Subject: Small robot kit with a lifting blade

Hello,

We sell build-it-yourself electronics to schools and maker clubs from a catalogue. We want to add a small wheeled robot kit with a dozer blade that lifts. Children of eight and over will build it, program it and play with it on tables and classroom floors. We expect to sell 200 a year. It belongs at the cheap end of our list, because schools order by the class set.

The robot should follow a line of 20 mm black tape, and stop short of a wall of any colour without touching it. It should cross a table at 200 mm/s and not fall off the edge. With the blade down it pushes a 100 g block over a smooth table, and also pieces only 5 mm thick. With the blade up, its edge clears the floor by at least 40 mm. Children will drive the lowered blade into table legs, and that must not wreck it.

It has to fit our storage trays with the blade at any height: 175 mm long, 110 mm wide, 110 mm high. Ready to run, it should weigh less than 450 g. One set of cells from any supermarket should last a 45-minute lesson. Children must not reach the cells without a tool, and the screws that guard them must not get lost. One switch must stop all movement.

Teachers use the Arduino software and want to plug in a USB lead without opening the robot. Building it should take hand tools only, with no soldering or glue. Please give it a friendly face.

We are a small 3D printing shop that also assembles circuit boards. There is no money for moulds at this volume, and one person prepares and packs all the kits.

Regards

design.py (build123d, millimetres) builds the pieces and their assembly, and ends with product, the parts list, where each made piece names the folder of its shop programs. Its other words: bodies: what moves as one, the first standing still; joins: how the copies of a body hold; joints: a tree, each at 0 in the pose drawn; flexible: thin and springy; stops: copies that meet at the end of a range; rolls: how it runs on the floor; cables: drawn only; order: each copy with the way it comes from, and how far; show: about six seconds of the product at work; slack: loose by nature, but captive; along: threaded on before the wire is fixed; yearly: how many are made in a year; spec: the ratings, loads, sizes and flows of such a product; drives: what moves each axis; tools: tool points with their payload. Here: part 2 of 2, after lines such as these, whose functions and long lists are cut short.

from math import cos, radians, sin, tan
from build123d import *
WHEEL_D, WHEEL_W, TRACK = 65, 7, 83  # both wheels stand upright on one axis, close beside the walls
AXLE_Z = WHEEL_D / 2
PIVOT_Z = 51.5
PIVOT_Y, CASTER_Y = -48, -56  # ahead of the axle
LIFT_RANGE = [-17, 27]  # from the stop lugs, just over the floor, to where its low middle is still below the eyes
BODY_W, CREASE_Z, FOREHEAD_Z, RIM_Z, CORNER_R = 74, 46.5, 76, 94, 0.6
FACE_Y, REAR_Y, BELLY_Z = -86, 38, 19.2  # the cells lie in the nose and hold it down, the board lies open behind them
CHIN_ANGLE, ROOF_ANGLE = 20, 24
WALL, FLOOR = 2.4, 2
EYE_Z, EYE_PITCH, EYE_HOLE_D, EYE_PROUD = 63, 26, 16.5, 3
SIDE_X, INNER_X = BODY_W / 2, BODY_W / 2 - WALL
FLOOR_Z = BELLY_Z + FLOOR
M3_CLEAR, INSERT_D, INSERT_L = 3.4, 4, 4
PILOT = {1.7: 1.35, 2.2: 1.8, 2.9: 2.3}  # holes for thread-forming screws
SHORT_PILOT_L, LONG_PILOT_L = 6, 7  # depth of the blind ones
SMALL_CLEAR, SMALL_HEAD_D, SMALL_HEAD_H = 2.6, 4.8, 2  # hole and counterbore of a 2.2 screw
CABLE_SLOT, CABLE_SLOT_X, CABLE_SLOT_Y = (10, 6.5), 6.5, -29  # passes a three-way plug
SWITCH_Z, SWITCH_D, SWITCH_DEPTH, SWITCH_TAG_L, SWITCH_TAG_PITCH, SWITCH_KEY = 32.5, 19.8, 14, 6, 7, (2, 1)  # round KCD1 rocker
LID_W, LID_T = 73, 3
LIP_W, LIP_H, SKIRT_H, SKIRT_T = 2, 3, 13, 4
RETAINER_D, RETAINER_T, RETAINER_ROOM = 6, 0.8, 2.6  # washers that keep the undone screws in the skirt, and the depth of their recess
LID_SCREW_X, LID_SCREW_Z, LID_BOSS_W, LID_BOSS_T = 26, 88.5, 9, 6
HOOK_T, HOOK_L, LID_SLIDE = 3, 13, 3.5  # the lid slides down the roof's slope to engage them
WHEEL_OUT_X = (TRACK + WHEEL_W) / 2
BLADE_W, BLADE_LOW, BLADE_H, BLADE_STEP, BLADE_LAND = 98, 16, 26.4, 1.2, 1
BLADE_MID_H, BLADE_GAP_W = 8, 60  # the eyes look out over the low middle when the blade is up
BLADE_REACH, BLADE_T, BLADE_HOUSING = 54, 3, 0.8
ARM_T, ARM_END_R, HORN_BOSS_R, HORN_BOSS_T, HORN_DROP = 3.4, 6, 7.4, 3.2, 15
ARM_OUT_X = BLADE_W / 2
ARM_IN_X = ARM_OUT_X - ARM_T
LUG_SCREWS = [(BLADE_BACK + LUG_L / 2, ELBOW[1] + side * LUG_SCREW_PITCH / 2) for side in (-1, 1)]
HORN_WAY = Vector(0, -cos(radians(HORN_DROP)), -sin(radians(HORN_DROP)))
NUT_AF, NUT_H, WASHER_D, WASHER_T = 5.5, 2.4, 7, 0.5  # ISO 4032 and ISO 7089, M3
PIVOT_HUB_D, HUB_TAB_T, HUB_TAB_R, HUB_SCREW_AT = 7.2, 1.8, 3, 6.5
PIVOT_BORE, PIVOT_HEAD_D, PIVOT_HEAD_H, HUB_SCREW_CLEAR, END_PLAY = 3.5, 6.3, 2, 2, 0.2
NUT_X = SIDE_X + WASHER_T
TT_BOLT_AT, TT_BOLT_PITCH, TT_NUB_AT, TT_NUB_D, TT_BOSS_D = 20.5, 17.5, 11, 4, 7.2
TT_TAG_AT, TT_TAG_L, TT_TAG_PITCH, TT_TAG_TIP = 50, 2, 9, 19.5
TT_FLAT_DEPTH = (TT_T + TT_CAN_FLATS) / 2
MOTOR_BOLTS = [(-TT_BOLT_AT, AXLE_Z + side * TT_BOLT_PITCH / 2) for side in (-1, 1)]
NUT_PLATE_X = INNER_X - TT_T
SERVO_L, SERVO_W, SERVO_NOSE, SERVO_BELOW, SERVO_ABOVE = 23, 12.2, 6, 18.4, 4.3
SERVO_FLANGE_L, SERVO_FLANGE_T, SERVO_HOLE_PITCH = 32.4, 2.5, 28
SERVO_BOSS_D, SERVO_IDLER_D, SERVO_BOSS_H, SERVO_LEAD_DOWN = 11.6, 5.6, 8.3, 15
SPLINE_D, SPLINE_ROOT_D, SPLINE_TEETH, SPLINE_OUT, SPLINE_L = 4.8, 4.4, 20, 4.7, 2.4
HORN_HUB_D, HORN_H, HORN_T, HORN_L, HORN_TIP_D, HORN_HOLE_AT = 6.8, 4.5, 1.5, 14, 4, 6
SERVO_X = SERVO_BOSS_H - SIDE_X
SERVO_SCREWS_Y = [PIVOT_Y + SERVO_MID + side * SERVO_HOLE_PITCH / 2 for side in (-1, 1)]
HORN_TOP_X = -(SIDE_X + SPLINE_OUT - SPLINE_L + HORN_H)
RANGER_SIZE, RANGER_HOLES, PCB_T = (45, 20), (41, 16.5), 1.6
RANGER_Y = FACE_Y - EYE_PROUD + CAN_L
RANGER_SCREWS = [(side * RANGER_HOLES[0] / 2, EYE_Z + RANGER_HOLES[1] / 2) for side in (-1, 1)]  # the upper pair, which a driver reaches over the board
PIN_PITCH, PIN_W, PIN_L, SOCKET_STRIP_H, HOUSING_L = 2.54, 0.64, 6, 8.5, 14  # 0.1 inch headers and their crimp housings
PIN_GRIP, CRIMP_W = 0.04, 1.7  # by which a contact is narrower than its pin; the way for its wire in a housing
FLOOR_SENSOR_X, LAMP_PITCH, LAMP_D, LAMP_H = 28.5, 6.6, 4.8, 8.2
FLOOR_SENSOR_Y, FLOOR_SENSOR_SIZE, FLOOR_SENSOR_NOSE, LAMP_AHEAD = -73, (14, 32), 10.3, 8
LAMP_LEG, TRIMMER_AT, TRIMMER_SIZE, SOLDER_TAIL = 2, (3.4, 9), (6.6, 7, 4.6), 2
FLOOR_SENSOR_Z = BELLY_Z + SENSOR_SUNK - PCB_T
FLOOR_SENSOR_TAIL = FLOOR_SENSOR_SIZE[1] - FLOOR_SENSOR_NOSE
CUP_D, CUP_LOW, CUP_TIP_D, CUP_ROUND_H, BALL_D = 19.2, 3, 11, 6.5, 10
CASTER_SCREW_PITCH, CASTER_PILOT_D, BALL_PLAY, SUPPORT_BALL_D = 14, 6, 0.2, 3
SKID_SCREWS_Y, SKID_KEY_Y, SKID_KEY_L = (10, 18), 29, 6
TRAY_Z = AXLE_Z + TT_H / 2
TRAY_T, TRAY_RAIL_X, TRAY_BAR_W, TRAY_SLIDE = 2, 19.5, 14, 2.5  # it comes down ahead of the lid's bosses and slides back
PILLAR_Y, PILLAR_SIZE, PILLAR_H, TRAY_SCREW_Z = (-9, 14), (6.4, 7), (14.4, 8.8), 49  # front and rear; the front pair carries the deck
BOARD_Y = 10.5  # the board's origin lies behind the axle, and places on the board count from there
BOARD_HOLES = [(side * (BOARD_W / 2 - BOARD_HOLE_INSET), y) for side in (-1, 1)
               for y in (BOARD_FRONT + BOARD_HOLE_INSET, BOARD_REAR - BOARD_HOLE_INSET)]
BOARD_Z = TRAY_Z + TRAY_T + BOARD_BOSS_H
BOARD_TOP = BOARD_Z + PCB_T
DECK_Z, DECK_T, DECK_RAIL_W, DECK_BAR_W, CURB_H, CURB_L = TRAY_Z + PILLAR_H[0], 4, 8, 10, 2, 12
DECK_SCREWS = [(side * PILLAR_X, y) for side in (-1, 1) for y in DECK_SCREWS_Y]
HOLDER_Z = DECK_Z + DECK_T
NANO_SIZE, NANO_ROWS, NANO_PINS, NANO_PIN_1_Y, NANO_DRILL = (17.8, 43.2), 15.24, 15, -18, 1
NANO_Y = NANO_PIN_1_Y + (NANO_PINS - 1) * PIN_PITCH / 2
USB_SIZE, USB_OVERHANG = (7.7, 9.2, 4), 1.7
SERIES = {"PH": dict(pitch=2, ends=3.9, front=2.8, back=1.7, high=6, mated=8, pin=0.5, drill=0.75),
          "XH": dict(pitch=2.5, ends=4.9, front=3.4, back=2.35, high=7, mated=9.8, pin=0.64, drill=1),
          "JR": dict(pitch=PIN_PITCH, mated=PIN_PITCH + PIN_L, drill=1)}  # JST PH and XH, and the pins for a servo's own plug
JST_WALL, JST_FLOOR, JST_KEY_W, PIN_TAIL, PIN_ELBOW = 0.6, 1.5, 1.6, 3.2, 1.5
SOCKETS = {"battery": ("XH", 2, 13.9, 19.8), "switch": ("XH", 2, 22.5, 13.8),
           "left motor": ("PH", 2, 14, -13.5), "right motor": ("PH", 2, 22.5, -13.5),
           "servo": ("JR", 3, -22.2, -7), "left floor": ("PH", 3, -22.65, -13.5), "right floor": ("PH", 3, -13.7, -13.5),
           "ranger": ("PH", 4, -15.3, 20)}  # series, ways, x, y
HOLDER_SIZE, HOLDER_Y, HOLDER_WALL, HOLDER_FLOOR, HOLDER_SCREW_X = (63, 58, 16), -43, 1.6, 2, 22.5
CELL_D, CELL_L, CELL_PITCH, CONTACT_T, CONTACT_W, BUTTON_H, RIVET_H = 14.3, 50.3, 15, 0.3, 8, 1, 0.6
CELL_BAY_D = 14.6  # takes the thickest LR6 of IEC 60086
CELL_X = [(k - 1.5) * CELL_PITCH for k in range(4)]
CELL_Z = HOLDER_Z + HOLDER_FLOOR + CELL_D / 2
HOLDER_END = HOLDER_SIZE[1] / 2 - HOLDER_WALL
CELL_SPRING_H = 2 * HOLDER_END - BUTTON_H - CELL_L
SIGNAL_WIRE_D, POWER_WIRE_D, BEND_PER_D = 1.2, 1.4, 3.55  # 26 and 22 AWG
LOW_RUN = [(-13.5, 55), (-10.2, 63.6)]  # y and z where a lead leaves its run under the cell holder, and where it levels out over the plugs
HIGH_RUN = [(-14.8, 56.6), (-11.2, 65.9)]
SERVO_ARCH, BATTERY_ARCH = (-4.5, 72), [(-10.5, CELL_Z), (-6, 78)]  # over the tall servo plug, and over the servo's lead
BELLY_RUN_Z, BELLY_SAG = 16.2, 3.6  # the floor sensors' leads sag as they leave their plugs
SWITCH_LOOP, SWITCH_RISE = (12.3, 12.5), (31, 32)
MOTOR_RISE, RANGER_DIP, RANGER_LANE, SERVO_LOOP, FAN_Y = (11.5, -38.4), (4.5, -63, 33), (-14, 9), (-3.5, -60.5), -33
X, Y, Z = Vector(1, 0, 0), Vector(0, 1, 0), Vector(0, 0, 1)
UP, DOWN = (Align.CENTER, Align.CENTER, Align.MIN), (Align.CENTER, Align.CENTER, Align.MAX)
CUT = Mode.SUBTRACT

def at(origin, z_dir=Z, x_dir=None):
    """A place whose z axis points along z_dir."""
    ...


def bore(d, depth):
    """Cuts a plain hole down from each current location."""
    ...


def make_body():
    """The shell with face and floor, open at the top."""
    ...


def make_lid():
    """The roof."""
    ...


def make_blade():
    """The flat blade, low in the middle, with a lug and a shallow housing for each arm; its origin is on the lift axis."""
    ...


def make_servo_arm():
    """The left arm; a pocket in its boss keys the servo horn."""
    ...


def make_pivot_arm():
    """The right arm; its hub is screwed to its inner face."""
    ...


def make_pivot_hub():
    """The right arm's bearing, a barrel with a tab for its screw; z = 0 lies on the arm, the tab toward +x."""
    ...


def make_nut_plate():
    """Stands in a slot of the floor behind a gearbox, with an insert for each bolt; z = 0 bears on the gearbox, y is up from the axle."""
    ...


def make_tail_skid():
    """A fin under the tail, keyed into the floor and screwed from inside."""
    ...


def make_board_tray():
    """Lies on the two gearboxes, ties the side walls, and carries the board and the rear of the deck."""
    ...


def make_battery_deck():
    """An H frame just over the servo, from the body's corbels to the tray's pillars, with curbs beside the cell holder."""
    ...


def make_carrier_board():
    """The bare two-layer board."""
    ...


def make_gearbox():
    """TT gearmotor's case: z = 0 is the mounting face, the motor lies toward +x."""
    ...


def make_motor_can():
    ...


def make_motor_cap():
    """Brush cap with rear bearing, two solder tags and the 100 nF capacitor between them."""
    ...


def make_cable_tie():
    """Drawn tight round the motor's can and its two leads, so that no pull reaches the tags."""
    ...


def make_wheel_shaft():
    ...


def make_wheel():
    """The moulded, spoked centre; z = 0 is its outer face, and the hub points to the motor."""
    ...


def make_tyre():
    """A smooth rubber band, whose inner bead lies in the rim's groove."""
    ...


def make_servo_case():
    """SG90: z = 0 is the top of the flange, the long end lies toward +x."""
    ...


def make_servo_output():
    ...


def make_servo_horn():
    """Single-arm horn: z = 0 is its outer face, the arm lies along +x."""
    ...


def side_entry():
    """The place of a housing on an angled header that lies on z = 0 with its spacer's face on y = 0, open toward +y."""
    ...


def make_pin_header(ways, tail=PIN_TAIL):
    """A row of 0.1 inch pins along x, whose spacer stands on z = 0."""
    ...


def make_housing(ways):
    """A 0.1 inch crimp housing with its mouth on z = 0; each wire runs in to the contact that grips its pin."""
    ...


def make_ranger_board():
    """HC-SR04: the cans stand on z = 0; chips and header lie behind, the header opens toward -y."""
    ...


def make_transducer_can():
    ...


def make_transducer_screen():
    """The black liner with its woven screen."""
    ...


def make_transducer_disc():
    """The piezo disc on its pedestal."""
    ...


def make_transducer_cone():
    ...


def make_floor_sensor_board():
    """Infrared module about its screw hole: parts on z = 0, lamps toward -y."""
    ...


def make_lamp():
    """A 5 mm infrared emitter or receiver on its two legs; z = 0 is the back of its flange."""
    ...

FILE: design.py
def make_caster_cup():
    """The cup about the centre of its ball, with the four small balls that this runs on."""
    r, low, top = CUP_D / 2, CUP_LOW - BALL_D / 2, BELLY_Z - BALL_D / 2
    contact = (BALL_D + SUPPORT_BALL_D) / 2 * cos(radians(45))
    with BuildPart() as cup:
        with BuildSketch(Plane.XZ):
            with BuildLine():
                Polyline((CUP_TIP_D / 2, low), (0, low), (0, top), (r, top), (r, low + CUP_ROUND_H))
                TangentArc((r, low + CUP_ROUND_H), (CUP_TIP_D / 2, low), tangent=(0, -1))
            make_face()
        revolve(axis=Axis.Z)
        Sphere(BALL_D / 2 + BALL_PLAY / 2, mode=CUT)
        with Locations((0, 0, 1.5)):  # race of the small balls
            Cylinder(BALL_D / 2 + 0.4, 4, align=UP, mode=CUT)
        with Locations((0, 0, contact)), PolarLocations(contact, 4, start_angle=45):
            Sphere(SUPPORT_BALL_D / 2)
        with Locations((0, 0, top)):  # pilot and screw holes
            Cylinder(CASTER_PILOT_D / 2, FLOOR, align=UP)
            with GridLocations(CASTER_SCREW_PITCH, 0, 2, 1):
                bore(PILOT[2.2], SHORT_PILOT_L)
    return cup.part


def make_caster_ball():
    with BuildPart() as ball:
        Sphere(BALL_D / 2)
    return ball.part


def make_socket_strip():
    """A 15-way 0.1 inch socket along y."""
    with BuildPart() as strip:
        Box(PIN_PITCH, NANO_PINS * PIN_PITCH, SOCKET_STRIP_H, align=UP)
        with GridLocations(0, PIN_PITCH, 1, NANO_PINS):
            Box(PIN_W, PIN_W, PIN_TAIL, align=DOWN)
            with Locations((0, 0, SOCKET_STRIP_H)):
                Box(PIN_W - PIN_GRIP, PIN_W - PIN_GRIP, PIN_L + 0.5, align=DOWN, mode=CUT)
    return strip.part


def make_controller():
    """Arduino Nano on its pins; z = 0 is the top of the sockets, USB toward +y."""
    top, usb_y = PIN_PITCH + PCB_T, NANO_SIZE[1] / 2 + USB_OVERHANG
    with BuildPart() as nano:
        with Locations((0, 0, PIN_PITCH)):
            Box(*NANO_SIZE, PCB_T, align=UP)
        with GridLocations(NANO_ROWS, 0, 2, 1):
            Box(PIN_PITCH, NANO_PINS * PIN_PITCH, PIN_PITCH, align=UP)
        with GridLocations(NANO_ROWS, PIN_PITCH, 2, NANO_PINS):
            Box(PIN_W, PIN_W, PIN_L, align=DOWN)
        with Locations((0, 4, top)):  # ATmega328P
            Box(7, 7, 1.1, rotation=(0, 0, 45), align=UP)
        with Locations((0, -6, top)):  # reset button
            Box(6, 3.5, 1.8, align=UP)
        with Locations((0, PIN_PITCH - NANO_SIZE[1] / 2, top)):  # 2 x 3 ICSP header
            Box(3 * PIN_PITCH, 2 * PIN_PITCH, PIN_PITCH, align=UP)
            with GridLocations(PIN_PITCH, PIN_PITCH, 3, 2):
                Box(PIN_W, PIN_W, PIN_PITCH + PIN_L, align=UP)
        with Locations(at((0, usb_y, top + USB_SIZE[2] / 2), Y)):  # USB mini-B
            Box(USB_SIZE[0], USB_SIZE[2], USB_SIZE[1], align=DOWN)
            Box(6.9, 3.1, 6, align=DOWN, mode=CUT)
    return nano.part


def jst_sizes(series, ways):
    """Catalogue row, length, depth, and the y of the housing's middle from its pins."""
    s = SERIES[series]
    return s, (ways - 1) * s["pitch"] + s["ends"], s["front"] + s["back"], (s["back"] - s["front"]) / 2


def make_socket(series, ways):
    """A shrouded JST header with a key slot."""
    s, length, depth, mid = jst_sizes(series, ways)
    with BuildPart() as socket:
        with Locations((0, mid)):
            Box(length, depth, s["high"], align=UP)
        with Locations((0, mid, JST_FLOOR)):
            Box(length - 2 * JST_WALL, depth - 2 * JST_WALL, s["high"], align=UP, mode=CUT)
        with Locations((0, s["back"], JST_FLOOR)):
            Box(JST_KEY_W, 2 * JST_WALL, s["high"], align=UP, mode=CUT)
        with Locations((0, 0, -PIN_TAIL)), GridLocations(s["pitch"], 0, ways, 1):
            Box(s["pin"], s["pin"], PIN_TAIL + s["high"] - 1, align=UP)
    return socket.part


def make_plug(series, ways):
    """The keyed JST crimp housing, as it sits in its header."""
    s, length, depth, mid = jst_sizes(series, ways)
    with BuildPart() as plug:
        with Locations((0, mid, JST_FLOOR)):
            Box(length - 2 * JST_WALL, depth - 2 * JST_WALL, s["mated"] - JST_FLOOR, align=UP)
        with Locations((0, mid, s["mated"])):
            Box(length, depth, 1, align=DOWN)
        with Locations((0, s["back"] - JST_WALL / 2, JST_FLOOR)):
            Box(JST_KEY_W - 0.2, JST_WALL, s["mated"] - JST_FLOOR, align=UP)
        with GridLocations(s["pitch"], 0, ways, 1):
            Box(s["pin"] - PIN_GRIP, s["pin"] - PIN_GRIP, s["high"] - 0.5, align=UP, mode=CUT)
    return plug.part


def make_switch():
    """Round rocker with its key toward +x: the panel's face is z = 0, and two sprung barbs catch behind it."""
    r = SWITCH_D / 2
    with BuildPart() as switch:
        with BuildSketch(Plane.XZ):
            Polygon((-7.5, 0), (7.5, 0), (7.5, 5.5), (0, 3.4), (-7.5, 3.2), align=None)
        extrude(amount=7.5, both=True)
        Cylinder(7.5, 6, align=UP, mode=Mode.INTERSECT)
        Cylinder(11.5, 2, align=UP)
        Cylinder(r, SWITCH_DEPTH, align=DOWN)
        with Locations((r, 0)):
            Box(2 * SWITCH_KEY[1], SWITCH_KEY[0], WALL, align=DOWN)
        with BuildSketch(Plane.YZ):
            Polygon((r - 1, -WALL - 6), (r - 0.2, -WALL - 6), (r + 0.6, -WALL), (r - 1, -WALL), align=None)
            mirror(about=Plane.YZ)
        extrude(amount=2, both=True)
        with Locations((0, 0, -SWITCH_DEPTH)), GridLocations(SWITCH_TAG_PITCH, 0, 2, 1):
            Box(0.8, 4.8, SWITCH_TAG_L, align=DOWN)
    return switch.part


def make_cell_holder():
    """Flat holder; the cells lie along y and click into a cradle."""
    width, length, high = HOLDER_SIZE
    centre = HOLDER_FLOOR + CELL_D / 2
    with BuildPart() as holder:
        Box(*HOLDER_SIZE, align=UP)
        fillet(holder.edges().filter_by(Axis.Z), 1)
        with Locations((0, 0, HOLDER_FLOOR)):
            Box(width - 2 * HOLDER_WALL, 2 * HOLDER_END, high, align=UP, mode=CUT)
        with Locations((0, 0, HOLDER_FLOOR)), GridLocations(0, length / 2, 1, 2):
            Box(width, 6, CELL_BAY_D / 2 + 2.8, align=UP)
        with Locations(*[at((x, 0, HOLDER_FLOOR + CELL_BAY_D / 2 - 0.02), Y) for x in CELL_X]):
            Cylinder(CELL_BAY_D / 2, 2 * HOLDER_END, mode=CUT)
        with Locations(*[(side * HOLDER_SCREW_X, 0, HOLDER_FLOOR) for side in (-1, 1)]):
            bore(M3_CLEAR, HOLDER_FLOOR)
            Cone(1.5, 3.36, 1.86, align=DOWN, mode=CUT)
        with Locations(*[at((x, side * length / 2, centre), side * Y) for x in CELL_X for side in (-1, 1)]):
            bore(2, HOLDER_WALL)
    return holder.part


def make_contact(spring, button):
    """A holder contact on z = 0: a conical spring, a button, or both on one strip, riveted through the holder's end."""
    half = CELL_PITCH / 2 if spring and button else 0
    with BuildPart() as contact:
        with BuildSketch():
            RectangleRounded(2 * half + CONTACT_W, CONTACT_W, 2)
        extrude(amount=CONTACT_T)
        if spring:
            with Locations((half, 0, CONTACT_T)):
                Cone(3.6, 2.2, CELL_SPRING_H - CONTACT_T, align=UP)
                Cone(3, 1.6, CELL_SPRING_H - CONTACT_T, align=UP, mode=CUT)
        if button:
            with Locations((-half, 0)):
                Cylinder(2, BUTTON_H, align=UP)
        with GridLocations(CELL_PITCH, 0, spring + button, 1):
            Cylinder(1, HOLDER_WALL, align=DOWN)
            with Locations((0, 0, -HOLDER_WALL)):
                Cylinder(1.7, RIVET_H, align=DOWN)
    return contact.part


def make_cell():
    with BuildPart() as cell:
        Cylinder(CELL_D / 2, CELL_L - 1.2, align=UP)
        chamfer(cell.edges().filter_by(GeomType.CIRCLE), 0.4)
        Cylinder(2.55, CELL_L, align=UP)
    return cell.part


def make_pan_screw(d, length, head_d, head_h, pointed=False):
    """A cross-recessed pan head screw."""
    tip_r, tip_l = (0.1 * d, 0.8 * d) if pointed else (0.38 * d, 0.12 * d)
    with BuildPart() as screw:
        with BuildSketch(Plane.XZ) as section:
            Polygon((0, -length), (tip_r, -length), (d / 2, tip_l - length), (d / 2, 0), (head_d / 2, 0),
                    (head_d / 2, head_h), (0, head_h), align=None)
            fillet(section.vertices().group_by(Axis.Y)[-1].sort_by(Axis.X)[-1], 0.5 * head_h)
        revolve(axis=Axis.Z)
        with Locations((0, 0, head_h)), PolarLocations(0, 2, angular_range=180):
            Box(0.52 * head_d, 0.12 * head_d, 0.6 * head_h, align=DOWN, mode=CUT)
    return screw.part


def make_button_screw(length):
    """ISO 7380 M3."""
    with BuildPart() as screw:
        with BuildSketch(Plane.XZ):
            with BuildLine():
                Polyline((1.15, 1.65), (0, 1.65), (0, -length), (1.15, -length), (1.5, 0.36 - length), (1.5, 0), (2.85, 0), (2.85, 0.3))
                RadiusArc((2.85, 0.3), (1.15, 1.65), -3)
            make_face()
        revolve(axis=Axis.Z)
        with BuildSketch(Plane.XY.offset(1.65)):
            RegularPolygon(1, 6, major_radius=False)
        extrude(amount=-1.1, mode=CUT)
    return screw.part


def make_countersunk_screw(length):
    """ISO 10642 M3."""
    with BuildPart() as screw:
        with BuildSketch(Plane.XZ):
            Polygon((0, -length), (1.2, -length), (1.5, 0.3 - length), (1.5, -1.86), (3.36, 0), (0, 0), align=None)
        revolve(axis=Axis.Z)
        with BuildSketch():
            RegularPolygon(1, 6, major_radius=False)
        extrude(amount=-1.1, mode=CUT)
    return screw.part


def make_washer(d, thickness, hole=3.2):
    """For M3."""
    with BuildPart() as washer:
        Cylinder(d / 2, thickness, align=UP)
        Cylinder(hole / 2, thickness, align=UP, mode=CUT)
    return washer.part


def make_nut():
    """ISO 4032 M3."""
    with BuildPart() as nut:
        Cylinder(NUT_AF / 2 / cos(radians(30)), NUT_H, align=UP)
        chamfer(nut.edges().filter_by(GeomType.CIRCLE), 0.34)
        with BuildSketch():
            RegularPolygon(NUT_AF / 2, 6, major_radius=False)
            Circle(1.5, mode=CUT)
        extrude(amount=NUT_H, mode=Mode.INTERSECT)
    return nut.part


def make_insert():
    with BuildPart() as insert:
        Cylinder(INSERT_D / 2, INSERT_L, align=DOWN)
        bore(3, INSERT_L)
    return insert.part


# ================================================================ Leads

def wire(corners, colour, d):
    """One conductor through the corners, each rounded."""
    through = [(corners[0], (corners[1] - corners[0]).normalized())]
    for before, corner, after in zip(corners, corners[1:], corners[2:]):
        come, go = (corner - before).normalized(), (after - corner).normalized()
        run = BEND_PER_D * d * tan(radians(come.get_angle(go) / 2))
        through += [(corner - come * run, come), (corner + go * run, go)]
    through.append((corners[-1], through[-1][1]))
    return {"d": d, "finish": f"{colour} plastic",
            "through": [["chassis", [round(v, 2) for v in point], [round(v, 3) for v in way]] for point, way in through]}


def lead(route, socket, run, colours, d=SIGNAL_WIRE_D, turned=False):
    """Conductors side by side. route: (corner, step from one conductor to the next); run: y and z of the corners in line with their plug."""
    series, ways, x, y = SOCKETS[socket]
    y += BOARD_Y
    step = (SERIES[series]["pitch"] * (-1 if turned else 1), 0, 0)
    over_z = run[-1][1] if run else route[-1][0][2]
    route = [*route, *[((x, *corner), step) for corner in (*run, (y, over_z), (y, BOARD_TOP + SERIES[series]["mated"]))]]
    wires = [[Vector(point) + Vector(across) * (k - (ways - 1) / 2) for point, across in route] for k in range(ways)]
    return [wire(corners, colour, d) for corners, colour in zip(wires, colours[::-1] if turned else colours)]


def floor_lead(side, socket):
    """From the module inward under the belly, and up through its slot with a quarter twist."""
    x, slot_x, mitre = side * FLOOR_SENSOR_X, side * CABLE_SLOT_X, 1.4 * side
    tail, z = FLOOR_SENSOR_Y + FLOOR_SENSOR_TAIL, FLOOR_SENSOR_Z - PIN_PITCH / 2
    return lead([*[((x, tail + along, z), (PIN_PITCH, 0, 0)) for along in (PIN_L, HOUSING_L + SIGNAL_WIRE_D)],
                 ((x, CABLE_SLOT_Y, z - BELLY_SAG), (PIN_PITCH, mitre, 0)),
                 ((slot_x, CABLE_SLOT_Y, BELLY_RUN_Z), (0, mitre, 0)), ((slot_x, CABLE_SLOT_Y, LOW_RUN[0][1]), (2, 0, 0))],
                socket, LOW_RUN, ["red", "brown", "black"])


def motor_lead(side, socket):
    """From the tags along the can and under the tie; the left lead crosses over, and both rise beside the right motor."""
    x, tags = side * (INNER_X - TT_FLAT_DEPTH - SIGNAL_WIRE_D / 2), (0, 0, -TT_TAG_PITCH)
    rise_x, y = MOTOR_RISE[0] if side < 0 else x - SERIES["PH"]["pitch"] / 2, MOTOR_RISE[1]
    turns = [((x, y, AXLE_Z), tags), ((rise_x, y, AXLE_Z), (2, 0, -TT_TAG_PITCH))] if side < 0 else [((x, y, AXLE_Z), (0, 2, -TT_TAG_PITCH))]
    return lead([((x, TT_TAG_L / 2 - TT_TAG_AT, AXLE_Z), tags), *turns, ((rise_x, y, LOW_RUN[0][1]), (2, 0, 0))], socket, LOW_RUN, ["red", "black"])


def battery_wire(cell_x, pin, colour):
    """From the holder's rivet up over the servo's lead and the controller, and down to its plug."""
    series, ways, x, y = SOCKETS["battery"]
    x, y, z = x + (pin - 1.5) * SERIES[series]["pitch"], y + BOARD_Y, BATTERY_ARCH[-1][1]
    return wire([Vector(cell_x, HOLDER_Y + HOLDER_SIZE[1] / 2 + RIVET_H, CELL_Z), *[Vector(cell_x, *corner) for corner in BATTERY_ARCH],
                 Vector(cell_x, BOARD_Y, z), Vector(x, y, z), Vector(x, y, BOARD_TOP + SERIES[series]["mated"])], colour, POWER_WIRE_D)


def switch_lead():
    """From the tags round the switch, and up behind the tray's right rail."""
    (loop_x, loop_y), tags = SWITCH_LOOP, (0, 0, SWITCH_TAG_PITCH)
    corners = [(0, REAR_Y - SWITCH_DEPTH - SWITCH_TAG_L), (0, loop_y), (loop_x, loop_y), (loop_x, SWITCH_RISE[1])]
    return lead([*[((x, y, SWITCH_Z), tags) for x, y in corners], ((*SWITCH_RISE, SWITCH_Z), (-2.5, 0, SWITCH_TAG_PITCH)),
                 ((*SWITCH_RISE, HIGH_RUN[1][1]), (-2.5, 0, 0))], "switch", [], ["red", "red"], POWER_WIRE_D, turned=True)


def servo_lead():
    """From the front of the case, round its foot and back."""
    x, (loop_x, loop_y), z = SERVO_X + SERVO_LEAD_DOWN, SERVO_LOOP, HIGH_RUN[0][1]
    return lead([((x, PIVOT_Y - SERVO_NOSE, PIVOT_Z), (1.3, 0, 0)), ((x, loop_y, PIVOT_Z), (1.3, 1.3, 0)), ((loop_x, loop_y, z), (-1.3, 1.3, 0)),
                 ((loop_x, FAN_Y, z), (-2, 0, 0))], "servo", [*HIGH_RUN, SERVO_ARCH], ["brown", "red", "orange"], turned=True)


def ranger_lead():
    """Down from the module, up again, back under the deck and past the servo's plug."""
    (x, dip_y, dip_z), z = RANGER_DIP, HIGH_RUN[0][1]
    y, plug_z = RANGER_Y + PCB_T + PIN_PITCH / 2, EYE_Z - RANGER_SIZE[1] / 2 - PIN_L
    return lead([*[((0, y, high), (PIN_PITCH, 0, 0)) for high in (plug_z, dip_z)],
                 *[((x, *corner), (2, 0, 0)) for corner in ((dip_y, dip_z), (dip_y, z), (FAN_Y, z))],
                 *[((RANGER_LANE[0], *corner), (2, 0, 0)) for corner in (*HIGH_RUN, (RANGER_LANE[1], HIGH_RUN[1][1]))]],
                "ranger", [(2 * RANGER_LANE[1], HIGH_RUN[1][1])], ["red", "yellow", "green", "black"])


def all_leads():
    return [battery_wire(CELL_X[0], 1, "black"), battery_wire(CELL_X[-1], 2, "red"), *switch_lead(),
            *motor_lead(-1, "left motor"), *motor_lead(1, "right motor"), *servo_lead(), *ranger_lead(),
            *floor_lead(-1, "left floor"), *floor_lead(1, "right floor")]


# ================================================================ Assembly

if __name__ == "__main__":
    SIDES = (-1, 1)
    motors = [at((side * INNER_X, 0, AXLE_Z), side * X, -Y) for side in SIDES]
    servo = at((SERVO_X, PIVOT_Y, PIVOT_Z), -X, Y)
    horn = at((HORN_TOP_X, PIVOT_Y, PIVOT_Z), -X, HORN_WAY)
    hub = at((ARM_IN_X, PIVOT_Y, PIVOT_Z), -X, HORN_WAY)
    eyes = [at((side * EYE_PITCH / 2, RANGER_Y, EYE_Z), -Y) for side in SIDES]
    nut_plates = [at((side * NUT_PLATE_X, -TT_BOLT_AT, AXLE_Z), side * X, side * Y) for side in SIDES]
    floor_sensors = [at((side * FLOOR_SENSOR_X, FLOOR_SENSOR_Y, FLOOR_SENSOR_Z), -Z, -X) for side in SIDES]
    sockets = {kind: [Location((x, BOARD_Y + y, BOARD_TOP)) for series, ways, x, y in SOCKETS.values() if (series, ways) == kind]
               for kind in (("XH", 2), ("PH", 2), ("PH", 3), ("PH", 4), ("JR", 3))}
    holder_front, holder_rear = HOLDER_Y - HOLDER_END, HOLDER_Y + HOLDER_END
    short_screw, long_screw = (make_pan_screw(2.2, length, 4.2, 1.83, pointed=True) for length in (6.5, 8))
    tiny_screw = make_pan_screw(1.7, 5, 3.2, 1.41, pointed=True)
    gearbox, motor_can, motor_cap, wheel_shaft = make_gearbox(), make_motor_can(), make_motor_cap(), make_wheel_shaft()
    wheel, tyre, screen, lamp, cell, insert = make_wheel(), make_tyre(), make_transducer_screen(), make_lamp(), make_cell(), make_insert()

    assembly = Compound(children=[
        Location() * make_body(),  # Body-1
        Location() * make_lid(),  # Lid-1
        *[at((side * LID_SCREW_X, REAR_Y, LID_SCREW_Z), Y) * insert for side in SIDES],  # Insert
        *[at((side * LID_SCREW_X, REAR_Y + SKIRT_T, LID_SCREW_Z), Y) * make_pan_screw(3, 8, 5.6, 2.4) for side in SIDES],  # Lid screw
        *[at((side * LID_SCREW_X, REAR_Y + RETAINER_ROOM, LID_SCREW_Z), -Y) * make_washer(RETAINER_D, RETAINER_T, 3) for side in SIDES],  # Retaining washer
        at((0, REAR_Y, SWITCH_Z), Y, Z) * make_switch(),  # Switch-1

        *[place * gearbox for place in motors],  # Gearbox
        *[place * motor_can for place in motors],  # Motor can
        *[place * motor_cap for place in motors],  # Motor cap
        *[place * wheel_shaft for place in motors],  # Wheel shaft
        *[place * make_cable_tie() for place in motors],  # Cable tie
        *[at((side * SIDE_X, y, z), side * X) * make_button_screw(25) for side in SIDES for y, z in MOTOR_BOLTS],  # Motor bolt
        *[place * make_nut_plate() for place in nut_plates],  # Nut plate
        *[at((side * NUT_PLATE_X, y, z), side * X) * insert for side in SIDES for y, z in MOTOR_BOLTS],  # Insert
        *[at((side * WHEEL_OUT_X, 0, AXLE_Z), -side * X) * wheel for side in SIDES],  # Wheel
        *[at((side * TRACK / 2, 0, AXLE_Z), side * X) * tyre for side in SIDES],  # Tyre
        *[at((side * WHEEL_OUT_X, 0, AXLE_Z), side * X) * long_screw for side in SIDES],  # Wheel screw

        Location((0, CASTER_Y, BALL_D / 2)) * make_caster_cup(),  # Caster cup-1
        Location((0, CASTER_Y, BALL_D / 2)) * make_caster_ball(),  # Caster ball-1
        *[Location((side * CASTER_SCREW_PITCH / 2, CASTER_Y, FLOOR_Z)) * short_screw for side in SIDES],  # Caster screw
        Location() * make_tail_skid(),  # Tail skid-1
        *[Location((0, y, FLOOR_Z)) * short_screw for y in SKID_SCREWS_Y],  # Skid screw

        servo * make_servo_case(),  # Servo case-1
        servo * Rotation(0, 0, -HORN_DROP) * make_servo_output(),  # Servo output-1
        *[at((SERVO_X + SERVO_FLANGE_T, y, PIVOT_Z), X) * long_screw for y in SERVO_SCREWS_Y],  # Servo screw
        horn * make_servo_horn(),  # Servo horn-1
        horn * make_pan_screw(2, 6, 4, 1.6),  # Spline screw-1
        horn * at((HORN_HOLE_AT, 0, -HORN_T), -Z) * short_screw,  # Horn screw-1

        Location((-ARM_OUT_X, PIVOT_Y, PIVOT_Z)) * make_servo_arm(),  # Servo arm-1
        Location((ARM_OUT_X, PIVOT_Y, PIVOT_Z)) * make_pivot_arm(),  # Pivot arm-1
        Location((0, PIVOT_Y, PIVOT_Z)) * make_blade(),  # Blade-1
        *[at((side * (ARM_OUT_X - SMALL_HEAD_H), PIVOT_Y + y, PIVOT_Z + z), side * X) * long_screw for side in SIDES for y, z in LUG_SCREWS],  # Blade screw
        hub * make_pivot_hub(),  # Pivot hub-1
        hub * Location((HUB_SCREW_AT, 0, HUB_TAB_T)) * tiny_screw,  # Hub screw-1
        *[at((x, PIVOT_Y, PIVOT_Z), X) * make_washer(WASHER_D, WASHER_T) for x in (SIDE_X, NUT_X + NUT_H)],  # Pivot washer
        at((NUT_X, PIVOT_Y, PIVOT_Z), X) * make_nut(),  # Pivot nut-1
        at((ARM_OUT_X - PIVOT_HEAD_H + END_PLAY, PIVOT_Y, PIVOT_Z), X) * make_button_screw(16),  # Pivot screw-1
        at((SIDE_X, PIVOT_Y, PIVOT_Z), X) * insert,  # Insert-7

        at((0, RANGER_Y, EYE_Z), -Y) * make_ranger_board(),  # Ranger board-1
        *[place * make_transducer_can() for place in eyes],  # Transducer can
        *[place * screen for place in eyes],  # Transducer screen
        *[place * make_transducer_disc() for place in eyes],  # Transducer disc
        *[place * make_transducer_cone() for place in eyes],  # Transducer cone
        *[at((x, RANGER_Y + PCB_T, z), Y) * tiny_screw for x, z in RANGER_SCREWS],  # Ranger screw
        at((0, RANGER_Y + PCB_T, EYE_Z - RANGER_SIZE[1] / 2), Y) * side_entry() * make_housing(4),  # Ranger plug-1

        *[place * make_floor_sensor_board() for place in floor_sensors],  # Floor sensor board
        *[place * Location((LAMP_PITCH / 2, -LAMP_AHEAD, LAMP_LEG)) * lamp for place in floor_sensors],  # Infrared emitter
        *[place * Location((-LAMP_PITCH / 2, -LAMP_AHEAD, LAMP_LEG)) * lamp for place in floor_sensors],  # Infrared receiver
        *[place * make_pan_screw(2.9, 9.5, 5.5, 2.41, pointed=True) for place in floor_sensors],  # Sensor screw
        *[place * Location((0, FLOOR_SENSOR_TAIL)) * side_entry() * make_housing(3) for place in floor_sensors],  # Sensor plug

        Location((0, 0, TRAY_Z)) * make_board_tray(),  # Board tray-1
        *[at((side * SIDE_X, y, TRAY_SCREW_Z), side * X) * long_screw for side in SIDES for y in PILLAR_Y],  # Tray screw
        Location((0, BOARD_Y, BOARD_Z)) * make_carrier_board(),  # Carrier board-1
        *[Location((x, BOARD_Y + y, BOARD_TOP)) * short_screw for x, y in BOARD_HOLES],  # Board screw
        *[Location((side * NANO_ROWS / 2, BOARD_Y + NANO_Y, BOARD_TOP)) * make_socket_strip() for side in SIDES],  # Socket strip
        Location((0, BOARD_Y + NANO_Y, BOARD_TOP + SOCKET_STRIP_H)) * make_controller(),  # Controller-1
        *[place * make_socket("XH", 2) for place in sockets["XH", 2]],  # Power socket
        *[place * make_socket("PH", 2) for place in sockets["PH", 2]],  # Motor socket
        *[place * make_socket("PH", 3) for place in sockets["PH", 3]],  # Three-way socket
        *[place * make_socket("PH", 4) for place in sockets["PH", 4]],  # Four-way socket
        *[place * make_pin_header(3) for place in sockets["JR", 3]],  # Servo socket
        *[place * make_plug("XH", 2) for place in sockets["XH", 2]],  # Power plug
        *[place * make_plug("PH", 2) for place in sockets["PH", 2]],  # Motor plug
        *[place * make_plug("PH", 3) for place in sockets["PH", 3]],  # Three-way plug
        *[place * make_plug("PH", 4) for place in sockets["PH", 4]],  # Four-way plug
        *[place * Location((0, 0, PIN_PITCH)) * make_housing(3) for place in sockets["JR", 3]],  # Servo plug

        Location((0, 0, DECK_Z)) * make_battery_deck(),  # Battery deck-1
        *[Location((x, y, HOLDER_Z - SMALL_HEAD_H)) * long_screw for x, y in DECK_SCREWS],  # Deck screw
        *[Location((side * HOLDER_SCREW_X, HOLDER_Y, HOLDER_Z)) * insert for side in SIDES],  # Insert
        Location((0, HOLDER_Y, HOLDER_Z)) * make_cell_holder(),  # Cell holder-1
        *[Location((side * HOLDER_SCREW_X, HOLDER_Y, HOLDER_Z + HOLDER_FLOOR)) * make_countersunk_screw(6) for side in SIDES],  # Holder screw
        *[at((side * CELL_PITCH, holder_front, CELL_Z), Y) * make_contact(True, True) for side in SIDES],  # Cell link
        at((0, holder_rear, CELL_Z), -Y) * make_contact(True, True),  # Cell link-3
        at((CELL_X[0], holder_rear, CELL_Z), -Y) * make_contact(True, False),  # Minus contact-1
        at((CELL_X[-1], holder_rear, CELL_Z), -Y) * make_contact(False, True),  # Plus contact-1
        *[at((x, HOLDER_Y - way * (HOLDER_END - CELL_SPRING_H), CELL_Z), way * Y) * cell for x, way in zip(CELL_X, 2 * SIDES)],  # Cell
    ])


def copies(name, *numbers):
    return [f"{name}-{n}" for n in numbers]


def put(names, way=None, travel=None, path=None):
    names = [names] if isinstance(names, str) else names
    if path:
        return {"put": names, "path": path}
    return {"put": names, "from": list(way), "travel": travel} if way else {"put": names}


def side_steps(n, out):
    """One gearmotor, with its leads tied down, goes in from above, slides into its wall and is bolted to its nut plate."""
    return [{"group": f"motor {n}", "steps": [put([f"{name}-{n}" for name in ("Gearbox", "Motor can", "Motor cap", "Wheel shaft")]),
                                              {"put": [f"Cable tie-{n}"], "in_place": "tied"}]},
            put(f"@motor {n}", path=[list(out * -11), [0, 0, 80]]),
            {"group": f"nut plate {n}", "steps": [put(f"Nut plate-{n}"), put(copies("Insert", *INSERTS[f"Nut plate-{n}"]), out, 8)]},
            put(f"@nut plate {n}", Z, 80), put(copies("Motor bolt", 2 * n - 1, 2 * n), out, 30)]


def wheel_steps(n, out):
    return [put([f"Wheel-{n}", f"Tyre-{n}"], out, 15), put(f"Wheel screw-{n}", out, 12)]


GEARMOTOR = "TT gear motor 48:1, 6 V, 200 rpm, 1.2 A stall, with 100 nF capacitor"
WHEEL = "slim wheel 65 x 7 with rubber tyre, for the 5.4 mm double-D shaft of TT gearmotors"
SERVO = "SG90 micro servo 5 V, 0.16 N m, 0.7 A stall"
RANGER = "HC-SR04 ultrasonic sensor module 5 V 15 mA"
FLOOR_SENSOR = "infrared reflection sensor module 5 V 20 mA with LM393, FC-51"
CASTER = "ball castor 19 mm with 10 mm steel ball"
HOLDER = "battery holder 4 x AA, 6 V"
BLACK = "#18181a plastic"
SOCKET_COPIES = [*copies("Power socket", 1, 2), *copies("Motor socket", 1, 2), *copies("Three-way socket", 1, 2), "Four-way socket-1", "Servo socket-1"]
PLUG_COPIES = [name.replace("socket", "plug") for name in SOCKET_COPIES]
INSERTS = {"Body-1": (1, 2, 7), "Nut plate-1": (3, 4), "Nut plate-2": (5, 6), "Battery deck-1": (8, 9)}
RANGER_COPIES = ["Ranger board-1", *[f"Transducer {part}-{n}" for part in ("can", "screen", "disc", "cone") for n in (1, 2)]]

product = {
    "name": "Smart robot kit",
    "yearly": 200,
    "pieces": {
        "Body": {"folder": "body", "material": "PETG", "finish": "#e88cbc plastic"},
        "Lid": {"folder": "lid", "material": "PLA", "finish": BLACK},
        "Blade": {"folder": "blade", "material": "PETG", "finish": BLACK},
        "Servo arm": {"folder": "servo_arm", "material": "PETG", "finish": BLACK},
        "Pivot arm": {"folder": "pivot_arm", "material": "PETG", "finish": BLACK},
        "Pivot hub": {"folder": "pivot_hub", "material": "PETG", "finish": BLACK},
        "Board tray": {"folder": "board_tray", "material": "PETG", "finish": BLACK},
        "Battery deck": {"folder": "battery_deck", "material": "PETG", "finish": BLACK},
        "Nut plate": {"folder": "nut_plate", "material": "PETG", "finish": BLACK},
        "Tail skid": {"folder": "tail_skid", "material": "PETG", "finish": BLACK},
        "Carrier board": {"folder": "carrier_board", "material": "FR4", "finish": "green plastic"},
        "Gearbox": {"bought": GEARMOTOR, "finish": "#f0d020 plastic", "material": "ABS", "grams": 11},
        "Motor can": {"bought": GEARMOTOR, "finish": "zinc steel", "material": "steel", "grams": 15},
        "Motor cap": {"bought": GEARMOTOR, "finish": "black plastic", "material": "PA6", "grams": 2},
        "Wheel shaft": {"bought": GEARMOTOR, "finish": "white plastic", "material": "acetal (POM)", "grams": 1},
        "Wheel": {"bought": WHEEL, "finish": "#c01c30 plastic", "material": "ABS", "grams": 6},
        "Tyre": {"bought": WHEEL, "finish": "black rubber", "material": "rubber", "grams": 6},
        "Cable tie": {"bought": "cable tie 2.5 x 100", "finish": "black plastic", "material": "PA6", "grams": 0.2, "flexible": True},
        "Servo case": {"bought": SERVO, "finish": "#1c3cb4 plastic", "material": "PC", "grams": 8.5},
        "Servo output": {"bought": SERVO, "finish": "white plastic", "material": "acetal (POM)", "grams": 0.5,
                         "threads": [{"male": False, "d": 2, "pitch": 0.4, "from": [0, 0, SERVO_BOSS_H + SPLINE_OUT], "to": [0, 0, SERVO_BOSS_H - 0.5]}]},
        "Servo horn": {"bought": "single-arm horn for a 20-tooth 4.8 mm spline", "finish": "black plastic", "material": "PA6", "grams": 0.3},
        "Caster cup": {"bought": CASTER, "finish": "#e4e2e6 plastic", "material": "PA6", "grams": 5},
        "Caster ball": {"bought": CASTER, "finish": "steel", "material": "steel", "grams": 4.1},
        "Ranger board": {"bought": RANGER, "finish": "#1848a0 plastic", "material": "FR4", "grams": 4.5},
        "Transducer can": {"bought": RANGER, "finish": "aluminium", "material": "aluminium", "grams": 1.2},
        "Transducer screen": {"bought": RANGER, "finish": "black plastic", "material": "ABS", "grams": 0.3},
        "Transducer disc": {"bought": RANGER, "finish": "brass", "material": "brass", "grams": 0.5},
        "Transducer cone": {"bought": RANGER, "finish": "steel", "material": "aluminium", "grams": 0.05},
        "Floor sensor board": {"bought": FLOOR_SENSOR, "finish": "#14284c plastic", "material": "FR4", "grams": 2.2},
        "Infrared emitter": {"bought": FLOOR_SENSOR, "finish": "clear", "material": "epoxy", "grams": 0.3},
        "Infrared receiver": {"bought": FLOOR_SENSOR, "finish": "black plastic", "material": "epoxy", "grams": 0.3},
        "Controller": {"bought": "Arduino Nano v3 controller module 5 V", "finish": "#1060a8 plastic", "material": "FR4", "grams": 6},
        "Socket strip": {"bought": "socket strip 1 x 15, 2.54 mm", "finish": "black plastic", "material": "PBT-GF30", "grams": 1.1},
        **{f"{name} {part}": {"bought": f"JST {series} {ways}-way {kind} {amps} A", "finish": "#f2eee0 plastic", "material": "PA6", "grams": 0.3}
           for name, series, ways, amps in (("Power", "XH", 2, 3), ("Motor", "PH", 2, 2), ("Three-way", "PH", 3, 2), ("Four-way", "PH", 4, 2))
           for part, kind in (("socket", "header socket"), ("plug", "crimp plug"))},
        "Servo socket": {"bought": "pin header 1 x 3, 2.54 mm, 3 A", "finish": "black plastic", "material": "PBT-GF30", "grams": 0.2},
        "Servo plug": {"bought": "JR 3-way servo plug, 2.54 mm, 3 A", "finish": "black plastic", "material": "PA6", "grams": 0.4},
        **{name: {"bought": f"Dupont {ways}-way crimp plug, 2.54 mm, 3 A", "finish": "black plastic", "material": "PA6", "grams": 0.4}
           for name, ways in (("Ranger plug", 4), ("Sensor plug", 3))},
        "Switch": {"bought": "round snap-in rocker switch 20 mm, 6 A", "finish": "black plastic", "material": "PA6", "grams": 5},
        "Cell holder": {"bought": HOLDER, "finish": "black plastic", "material": "PP", "grams": 12},
        "Cell link": {"bought": HOLDER, "finish": "nickel", "material": "spring steel", "grams": 0.6},
        "Minus contact": {"bought": HOLDER, "finish": "nickel", "material": "spring steel", "grams": 0.4},
        "Plus contact": {"bought": HOLDER, "finish": "nickel", "material": "spring steel", "grams": 0.3},
        "Cell": {"bought": "CELL AA", "grams": 23},
        "Insert": {"bought": "INSERT M3x4"},
        "Lid screw": {"bought": "ISO7045 M3x8"},
        "Retaining washer": {"bought": "nylon retaining washer for M3, 6 x 0.8", "finish": "white plastic", "material": "PA6", "grams": 0.02},
        "Holder screw": {"bought": "ISO10642 M3x6"},
        "Motor bolt": {"bought": "ISO7380 M3x25"},
        "Pivot screw": {"bought": "ISO7380 M3x16"},
        "Pivot nut": {"bought": "ISO4032 M3", "finish": "brass"},
        "Pivot washer": {"bought": "ISO7089 M3", "finish": "brass"},
        "Spline screw": {"bought": "ISO7045 M2x6"},
        "Ranger screw": {"bought": "TAPPING 1.7x5"},
        "Sensor screw": {"bought": "TAPPING 2.9x9.5", "finish": "blackened steel"},
        "Hub screw": {"bought": "TAPPING 1.7x5", "finish": "brass"},
        "Horn screw": {"bought": "TAPPING 2.2x6.5", "finish": "brass"},
        "Tray screw": {"bought": "TAPPING 2.2x8", "finish": "brass"},
        **{name: {"bought": "TAPPING 2.2x6.5"} for name in ("Caster screw", "Skid screw", "Board screw")},
        **{name: {"bought": "TAPPING 2.2x8"} for name in ("Servo screw", "Wheel screw", "Blade screw", "Deck screw")},
    },
    "bodies": {
        "chassis": ["Body-1"],
        "left wheel": ["Wheel shaft-1", "Wheel-1", "Tyre-1", "Wheel screw-1"],
        "right wheel": ["Wheel shaft-2", "Wheel-2", "Tyre-2", "Wheel screw-2"],
        "blade": ["Servo output-1", "Servo horn-1", "Spline screw-1", "Horn screw-1", "Servo arm-1", "Pivot arm-1", "Blade-1",
                  "Pivot hub-1", "Hub screw-1", *copies("Blade screw", 1, 2, 3, 4)],
        "caster ball": ["Caster ball-1"],
    },
    "joins": [
        # The inserts are knurled and melted in with an iron
        *[[name, host, "press"] for host, numbers in INSERTS.items() for name in copies("Insert", *numbers)],
        *[[f"Cable tie-{n}", f"Motor can-{n}", "tie"] for n in (1, 2)],
        ["Switch-1", "Body-1", "snap"],
        *[[name, "Cell holder-1", "snap"] for name in copies("Cell", 1, 2, 3, 4)],
        *[[name, "Carrier board-1", "solder"] for name in SOCKET_COPIES + copies("Socket strip", 1, 2)],
        # The controller and all plugs are pushed on by hand and held by their sprung contacts
        *[["Controller-1", name, "press"] for name in copies("Socket strip", 1, 2)],
        *[[plug, socket, "press"] for plug, socket in zip(PLUG_COPIES, SOCKET_COPIES)],
        ["Ranger plug-1", "Ranger board-1", "press"],
        *[[f"Sensor plug-{n}", f"Floor sensor board-{n}", "press"] for n in (1, 2)],
    ],
    "joints": [
        {"name": "left wheel", "type": "hinge", "on": "chassis", "moves": "left wheel", "at": [-TRACK / 2, 0, AXLE_Z], "axis": [1, 0, 0]},
        {"name": "right wheel", "type": "hinge", "on": "chassis", "moves": "right wheel", "at": [TRACK / 2, 0, AXLE_Z], "axis": [1, 0, 0]},
        {"name": "lift", "type": "hinge", "on": "chassis", "moves": "blade", "at": [-SIDE_X, PIVOT_Y, PIVOT_Z], "axis": [-1, 0, 0], "range": LIFT_RANGE},
        {"name": "caster", "type": "ball", "on": "chassis", "moves": "caster ball", "at": [0, CASTER_Y, BALL_D / 2], "axis": [1, 0, 0], "slack": True},
    ],
    # The blade pushes with both arms on their lugs and the servo's pulses off, so that thrust and knocks pass by its gears
    "stops": [{"joint": "lift", "at": LIFT_RANGE[0], "between": [arm, "Body-1"]} for arm in ("Servo arm-1", "Pivot arm-1")],
    "drives": [
        {"joint": "left wheel", "by": ["Gearbox-1", "Wheel shaft-1"], "rated": 0.03, "peak": 0.078, "speed": 1200, "brake": False},
        {"joint": "right wheel", "by": ["Gearbox-2", "Wheel shaft-2"], "rated": 0.03, "peak": 0.078, "speed": 1200, "brake": False},
        {"joint": "lift", "by": ["Servo case-1", "Servo output-1"], "rated": 0.05, "peak": 0.16, "speed": 500, "brake": False},
    ],
    # The blade has no lip: its payload is a block that it pushes along the floor
    "tools": [{"on": "Blade-1", "at": [0, PIVOT_Y - BLADE_REACH, BLADE_LOW + BLADE_MID_H / 2], "payload_kg": 0.1}],
    "rolls": {"along": [0, -1, 0], "wheels": [["left wheel", "Tyre-1"], ["right wheel", "Tyre-2"], ["caster.turn", "Caster ball-1"]]},
    # Rail VM: four AA cells, 6 V (4.4 to 6.4, and dips to 2.2 as the drives start on spent cells), 3 A peak. Battery lead to J1, rocker
    #   switch on J2, 2 A resettable fuse, MOSFET against reversed cells. The rocker is the stop: it cuts every rail, and so all three drives.
    # Rail +5V: TPS62133 step-down converter from VM, 3 A, which passes VM through once the cells run low; 470 uF. It feeds only the servo.
    # Rail VIN: 7.2 V, 0.1 A, MT3608 step-up converter from VM, which works down to 2 V, for the Nano and the gate drivers; its diode keeps
    #   USB from the drives and the cells.
    # Rail VCC: 5 V, 0.1 A, from VIN through the Nano's own regulator, or from USB, for the Nano.
    # Rail VS: VCC through a 0.2 A resettable fuse, for the three sensors (55 mA).
    # Left and right gearmotor (0.55 A rated, 1.2 A stalled): each on a bridge of two AO3401A and two AO3400A MOSFETs (4 A, 0.1 ohm) on VM,
    #   behind a 0.5 A resettable fuse that opens in a lasting stall; two-wire leads to J3 and J4. A UCC27524 drives each bridge's gates, with PWM
    #   from D11, D6 (left) and D5, D3 (right). They have no encoder, and brake by the bridge shorting them, as it does through a reset.
    # Servo (0.7 A stalled, with its own driver and potentiometer): +5V and a pulse from A2, its own lead and JR plug to the pins of J5.
    # Floor sensors (20 mA each): VS, inputs A4 and A5, three-wire leads through the floor to J6 and J7. Their lamps lead the caster
    #   by 25 mm, in which the robot stops from 250 mm/s: that is its pace on a table.
    # Ranger (15 mA): VS, trigger D13, echo D12, four-wire lead to J8. No lead crosses a joint.
    # Every socket is named on the board. The sensors' leads are stock ones, a keyed JST PH plug at the board and a 2.54 mm housing on the
    #   module's pins; J6 and J7 have one pin-out and one rail. The servo's plug fits J5 only, and has plus in the middle, so turning it harms nothing.
    "cables": all_leads(),
    "order": [
        put("Body-1"),
        put(copies("Insert", 1, 2), Y, 8), put("Insert-7", X, 10),
        put("Tail skid-1", -Z, 6), put(copies("Skid screw", 1, 2), Z, 80),
        put("Switch-1", Y, 20),
        put(["Caster cup-1", "Caster ball-1"], -Z, 10), put(copies("Caster screw", 1, 2), Z, 75),
        *[put([f"Floor sensor board-{n}", f"Infrared emitter-{n}", f"Infrared receiver-{n}"], -Z, 10) for n in (1, 2)],
        put(copies("Sensor screw", 1, 2), -Z, 12), put(copies("Sensor plug", 1, 2), Y, 10),
        {"group": "ranger", "steps": [put(RANGER_COPIES), put("Ranger plug-1", -Z, 10)]},
        put("@ranger", path=[[0, 15, 0], [0, 0, 60]]), put(copies("Ranger screw", 1, 2), path=[[0, 10, 0], [0, 0, 45]]),
        *side_steps(1, -X), *side_steps(2, X),
        put(["Servo case-1", "Servo output-1"], path=[[16, 0, 0], [0, 0, 55]]), put(copies("Servo screw", 1, 2), X, 75),
        {"group": "servo arm", "steps": [put("Servo arm-1"), put("Servo horn-1", X, 8), put("Horn screw-1", X, 10)]},
        put("@servo arm", -X, 10), put("Spline screw-1", -X, 15),
        {"group": "pivot arm", "steps": [put("Pivot arm-1"), put("Pivot hub-1", -X, 8), put("Hub screw-1", -X, 10),
                                         put("Pivot screw-1", X, 20), put("Pivot washer-2", -X, 12), put("Pivot nut-1", -X, 12),
                                         put("Pivot washer-1", -X, 10)]},
        put("@pivot arm", X, 10),  # the screw is run in until the arm has its end play, and the nut is locked against the wall
        put("Blade-1", -Y, 15), put(copies("Blade screw", 1, 2), -X, 12), put(copies("Blade screw", 3, 4), X, 12),
        {"group": "electronics", "steps": [
            put("Carrier board-1"), put(SOCKET_COPIES + copies("Socket strip", 1, 2), Z, 8), put("Controller-1", Z, 10),
            put("Board tray-1", -Z, 25), put(copies("Board screw", 1, 2, 3, 4), Z, 10)]},
        put("@electronics", path=[[0, -TRAY_SLIDE, 0], [0, 0, 55]]),
        put(copies("Tray screw", 1, 2), -X, 10), put(copies("Tray screw", 3, 4), X, 10),
        put(PLUG_COPIES, Z, 45),
        {"group": "deck", "steps": [
            put("Battery deck-1"), put(copies("Insert", *INSERTS["Battery deck-1"]), Z, 8),
            put(["Cell holder-1", *copies("Cell link", 1, 2, 3), "Minus contact-1", "Plus contact-1"], Z, 10),
            put(copies("Holder screw", 1, 2), Z, 25)]},
        put("@deck", Z, 40), put(copies("Deck screw", 1, 2, 3, 4), Z, 40), put(copies("Cell", 1, 2, 3, 4), Z, 35),
        *wheel_steps(1, -X), *wheel_steps(2, X),
        {"group": "lid", "steps": [put("Lid-1"), put(copies("Retaining washer", 1, 2), -Y, 6)]},
        put("@lid", path=[[round(v, 2) for v in Y.rotate(Axis.X, ROOF_ANGLE) * LID_SLIDE], [0, 0, 30]]),
        put(copies("Lid screw", 1, 2), Y, 12),
    ],
    "show": [
        {"move": {"lift": LIFT_RANGE[0]}, "seconds": 0.8},
        {"move": {"roll": 220}, "seconds": 1.8},
        {"move": {"lift": LIFT_RANGE[1]}, "seconds": 1},
        {"move": {"roll": 0}, "seconds": 1.8},
        {"move": {"lift": 0}, "seconds": 0.6},
    ],
    "spec": {
        "grams": 350,
        "size": [BLADE_W, None, RIM_Z + LID_T],
        "volts": 6,
        "loads": [{"on": "Blade-1", "newtons": 1.8, "way": [0, 1, 0], "at": [0, PIVOT_Y - BLADE_REACH, BLADE_LOW + 2]},
                  {"joint": "lift", "newton_metres": 0.16}],
    },
}
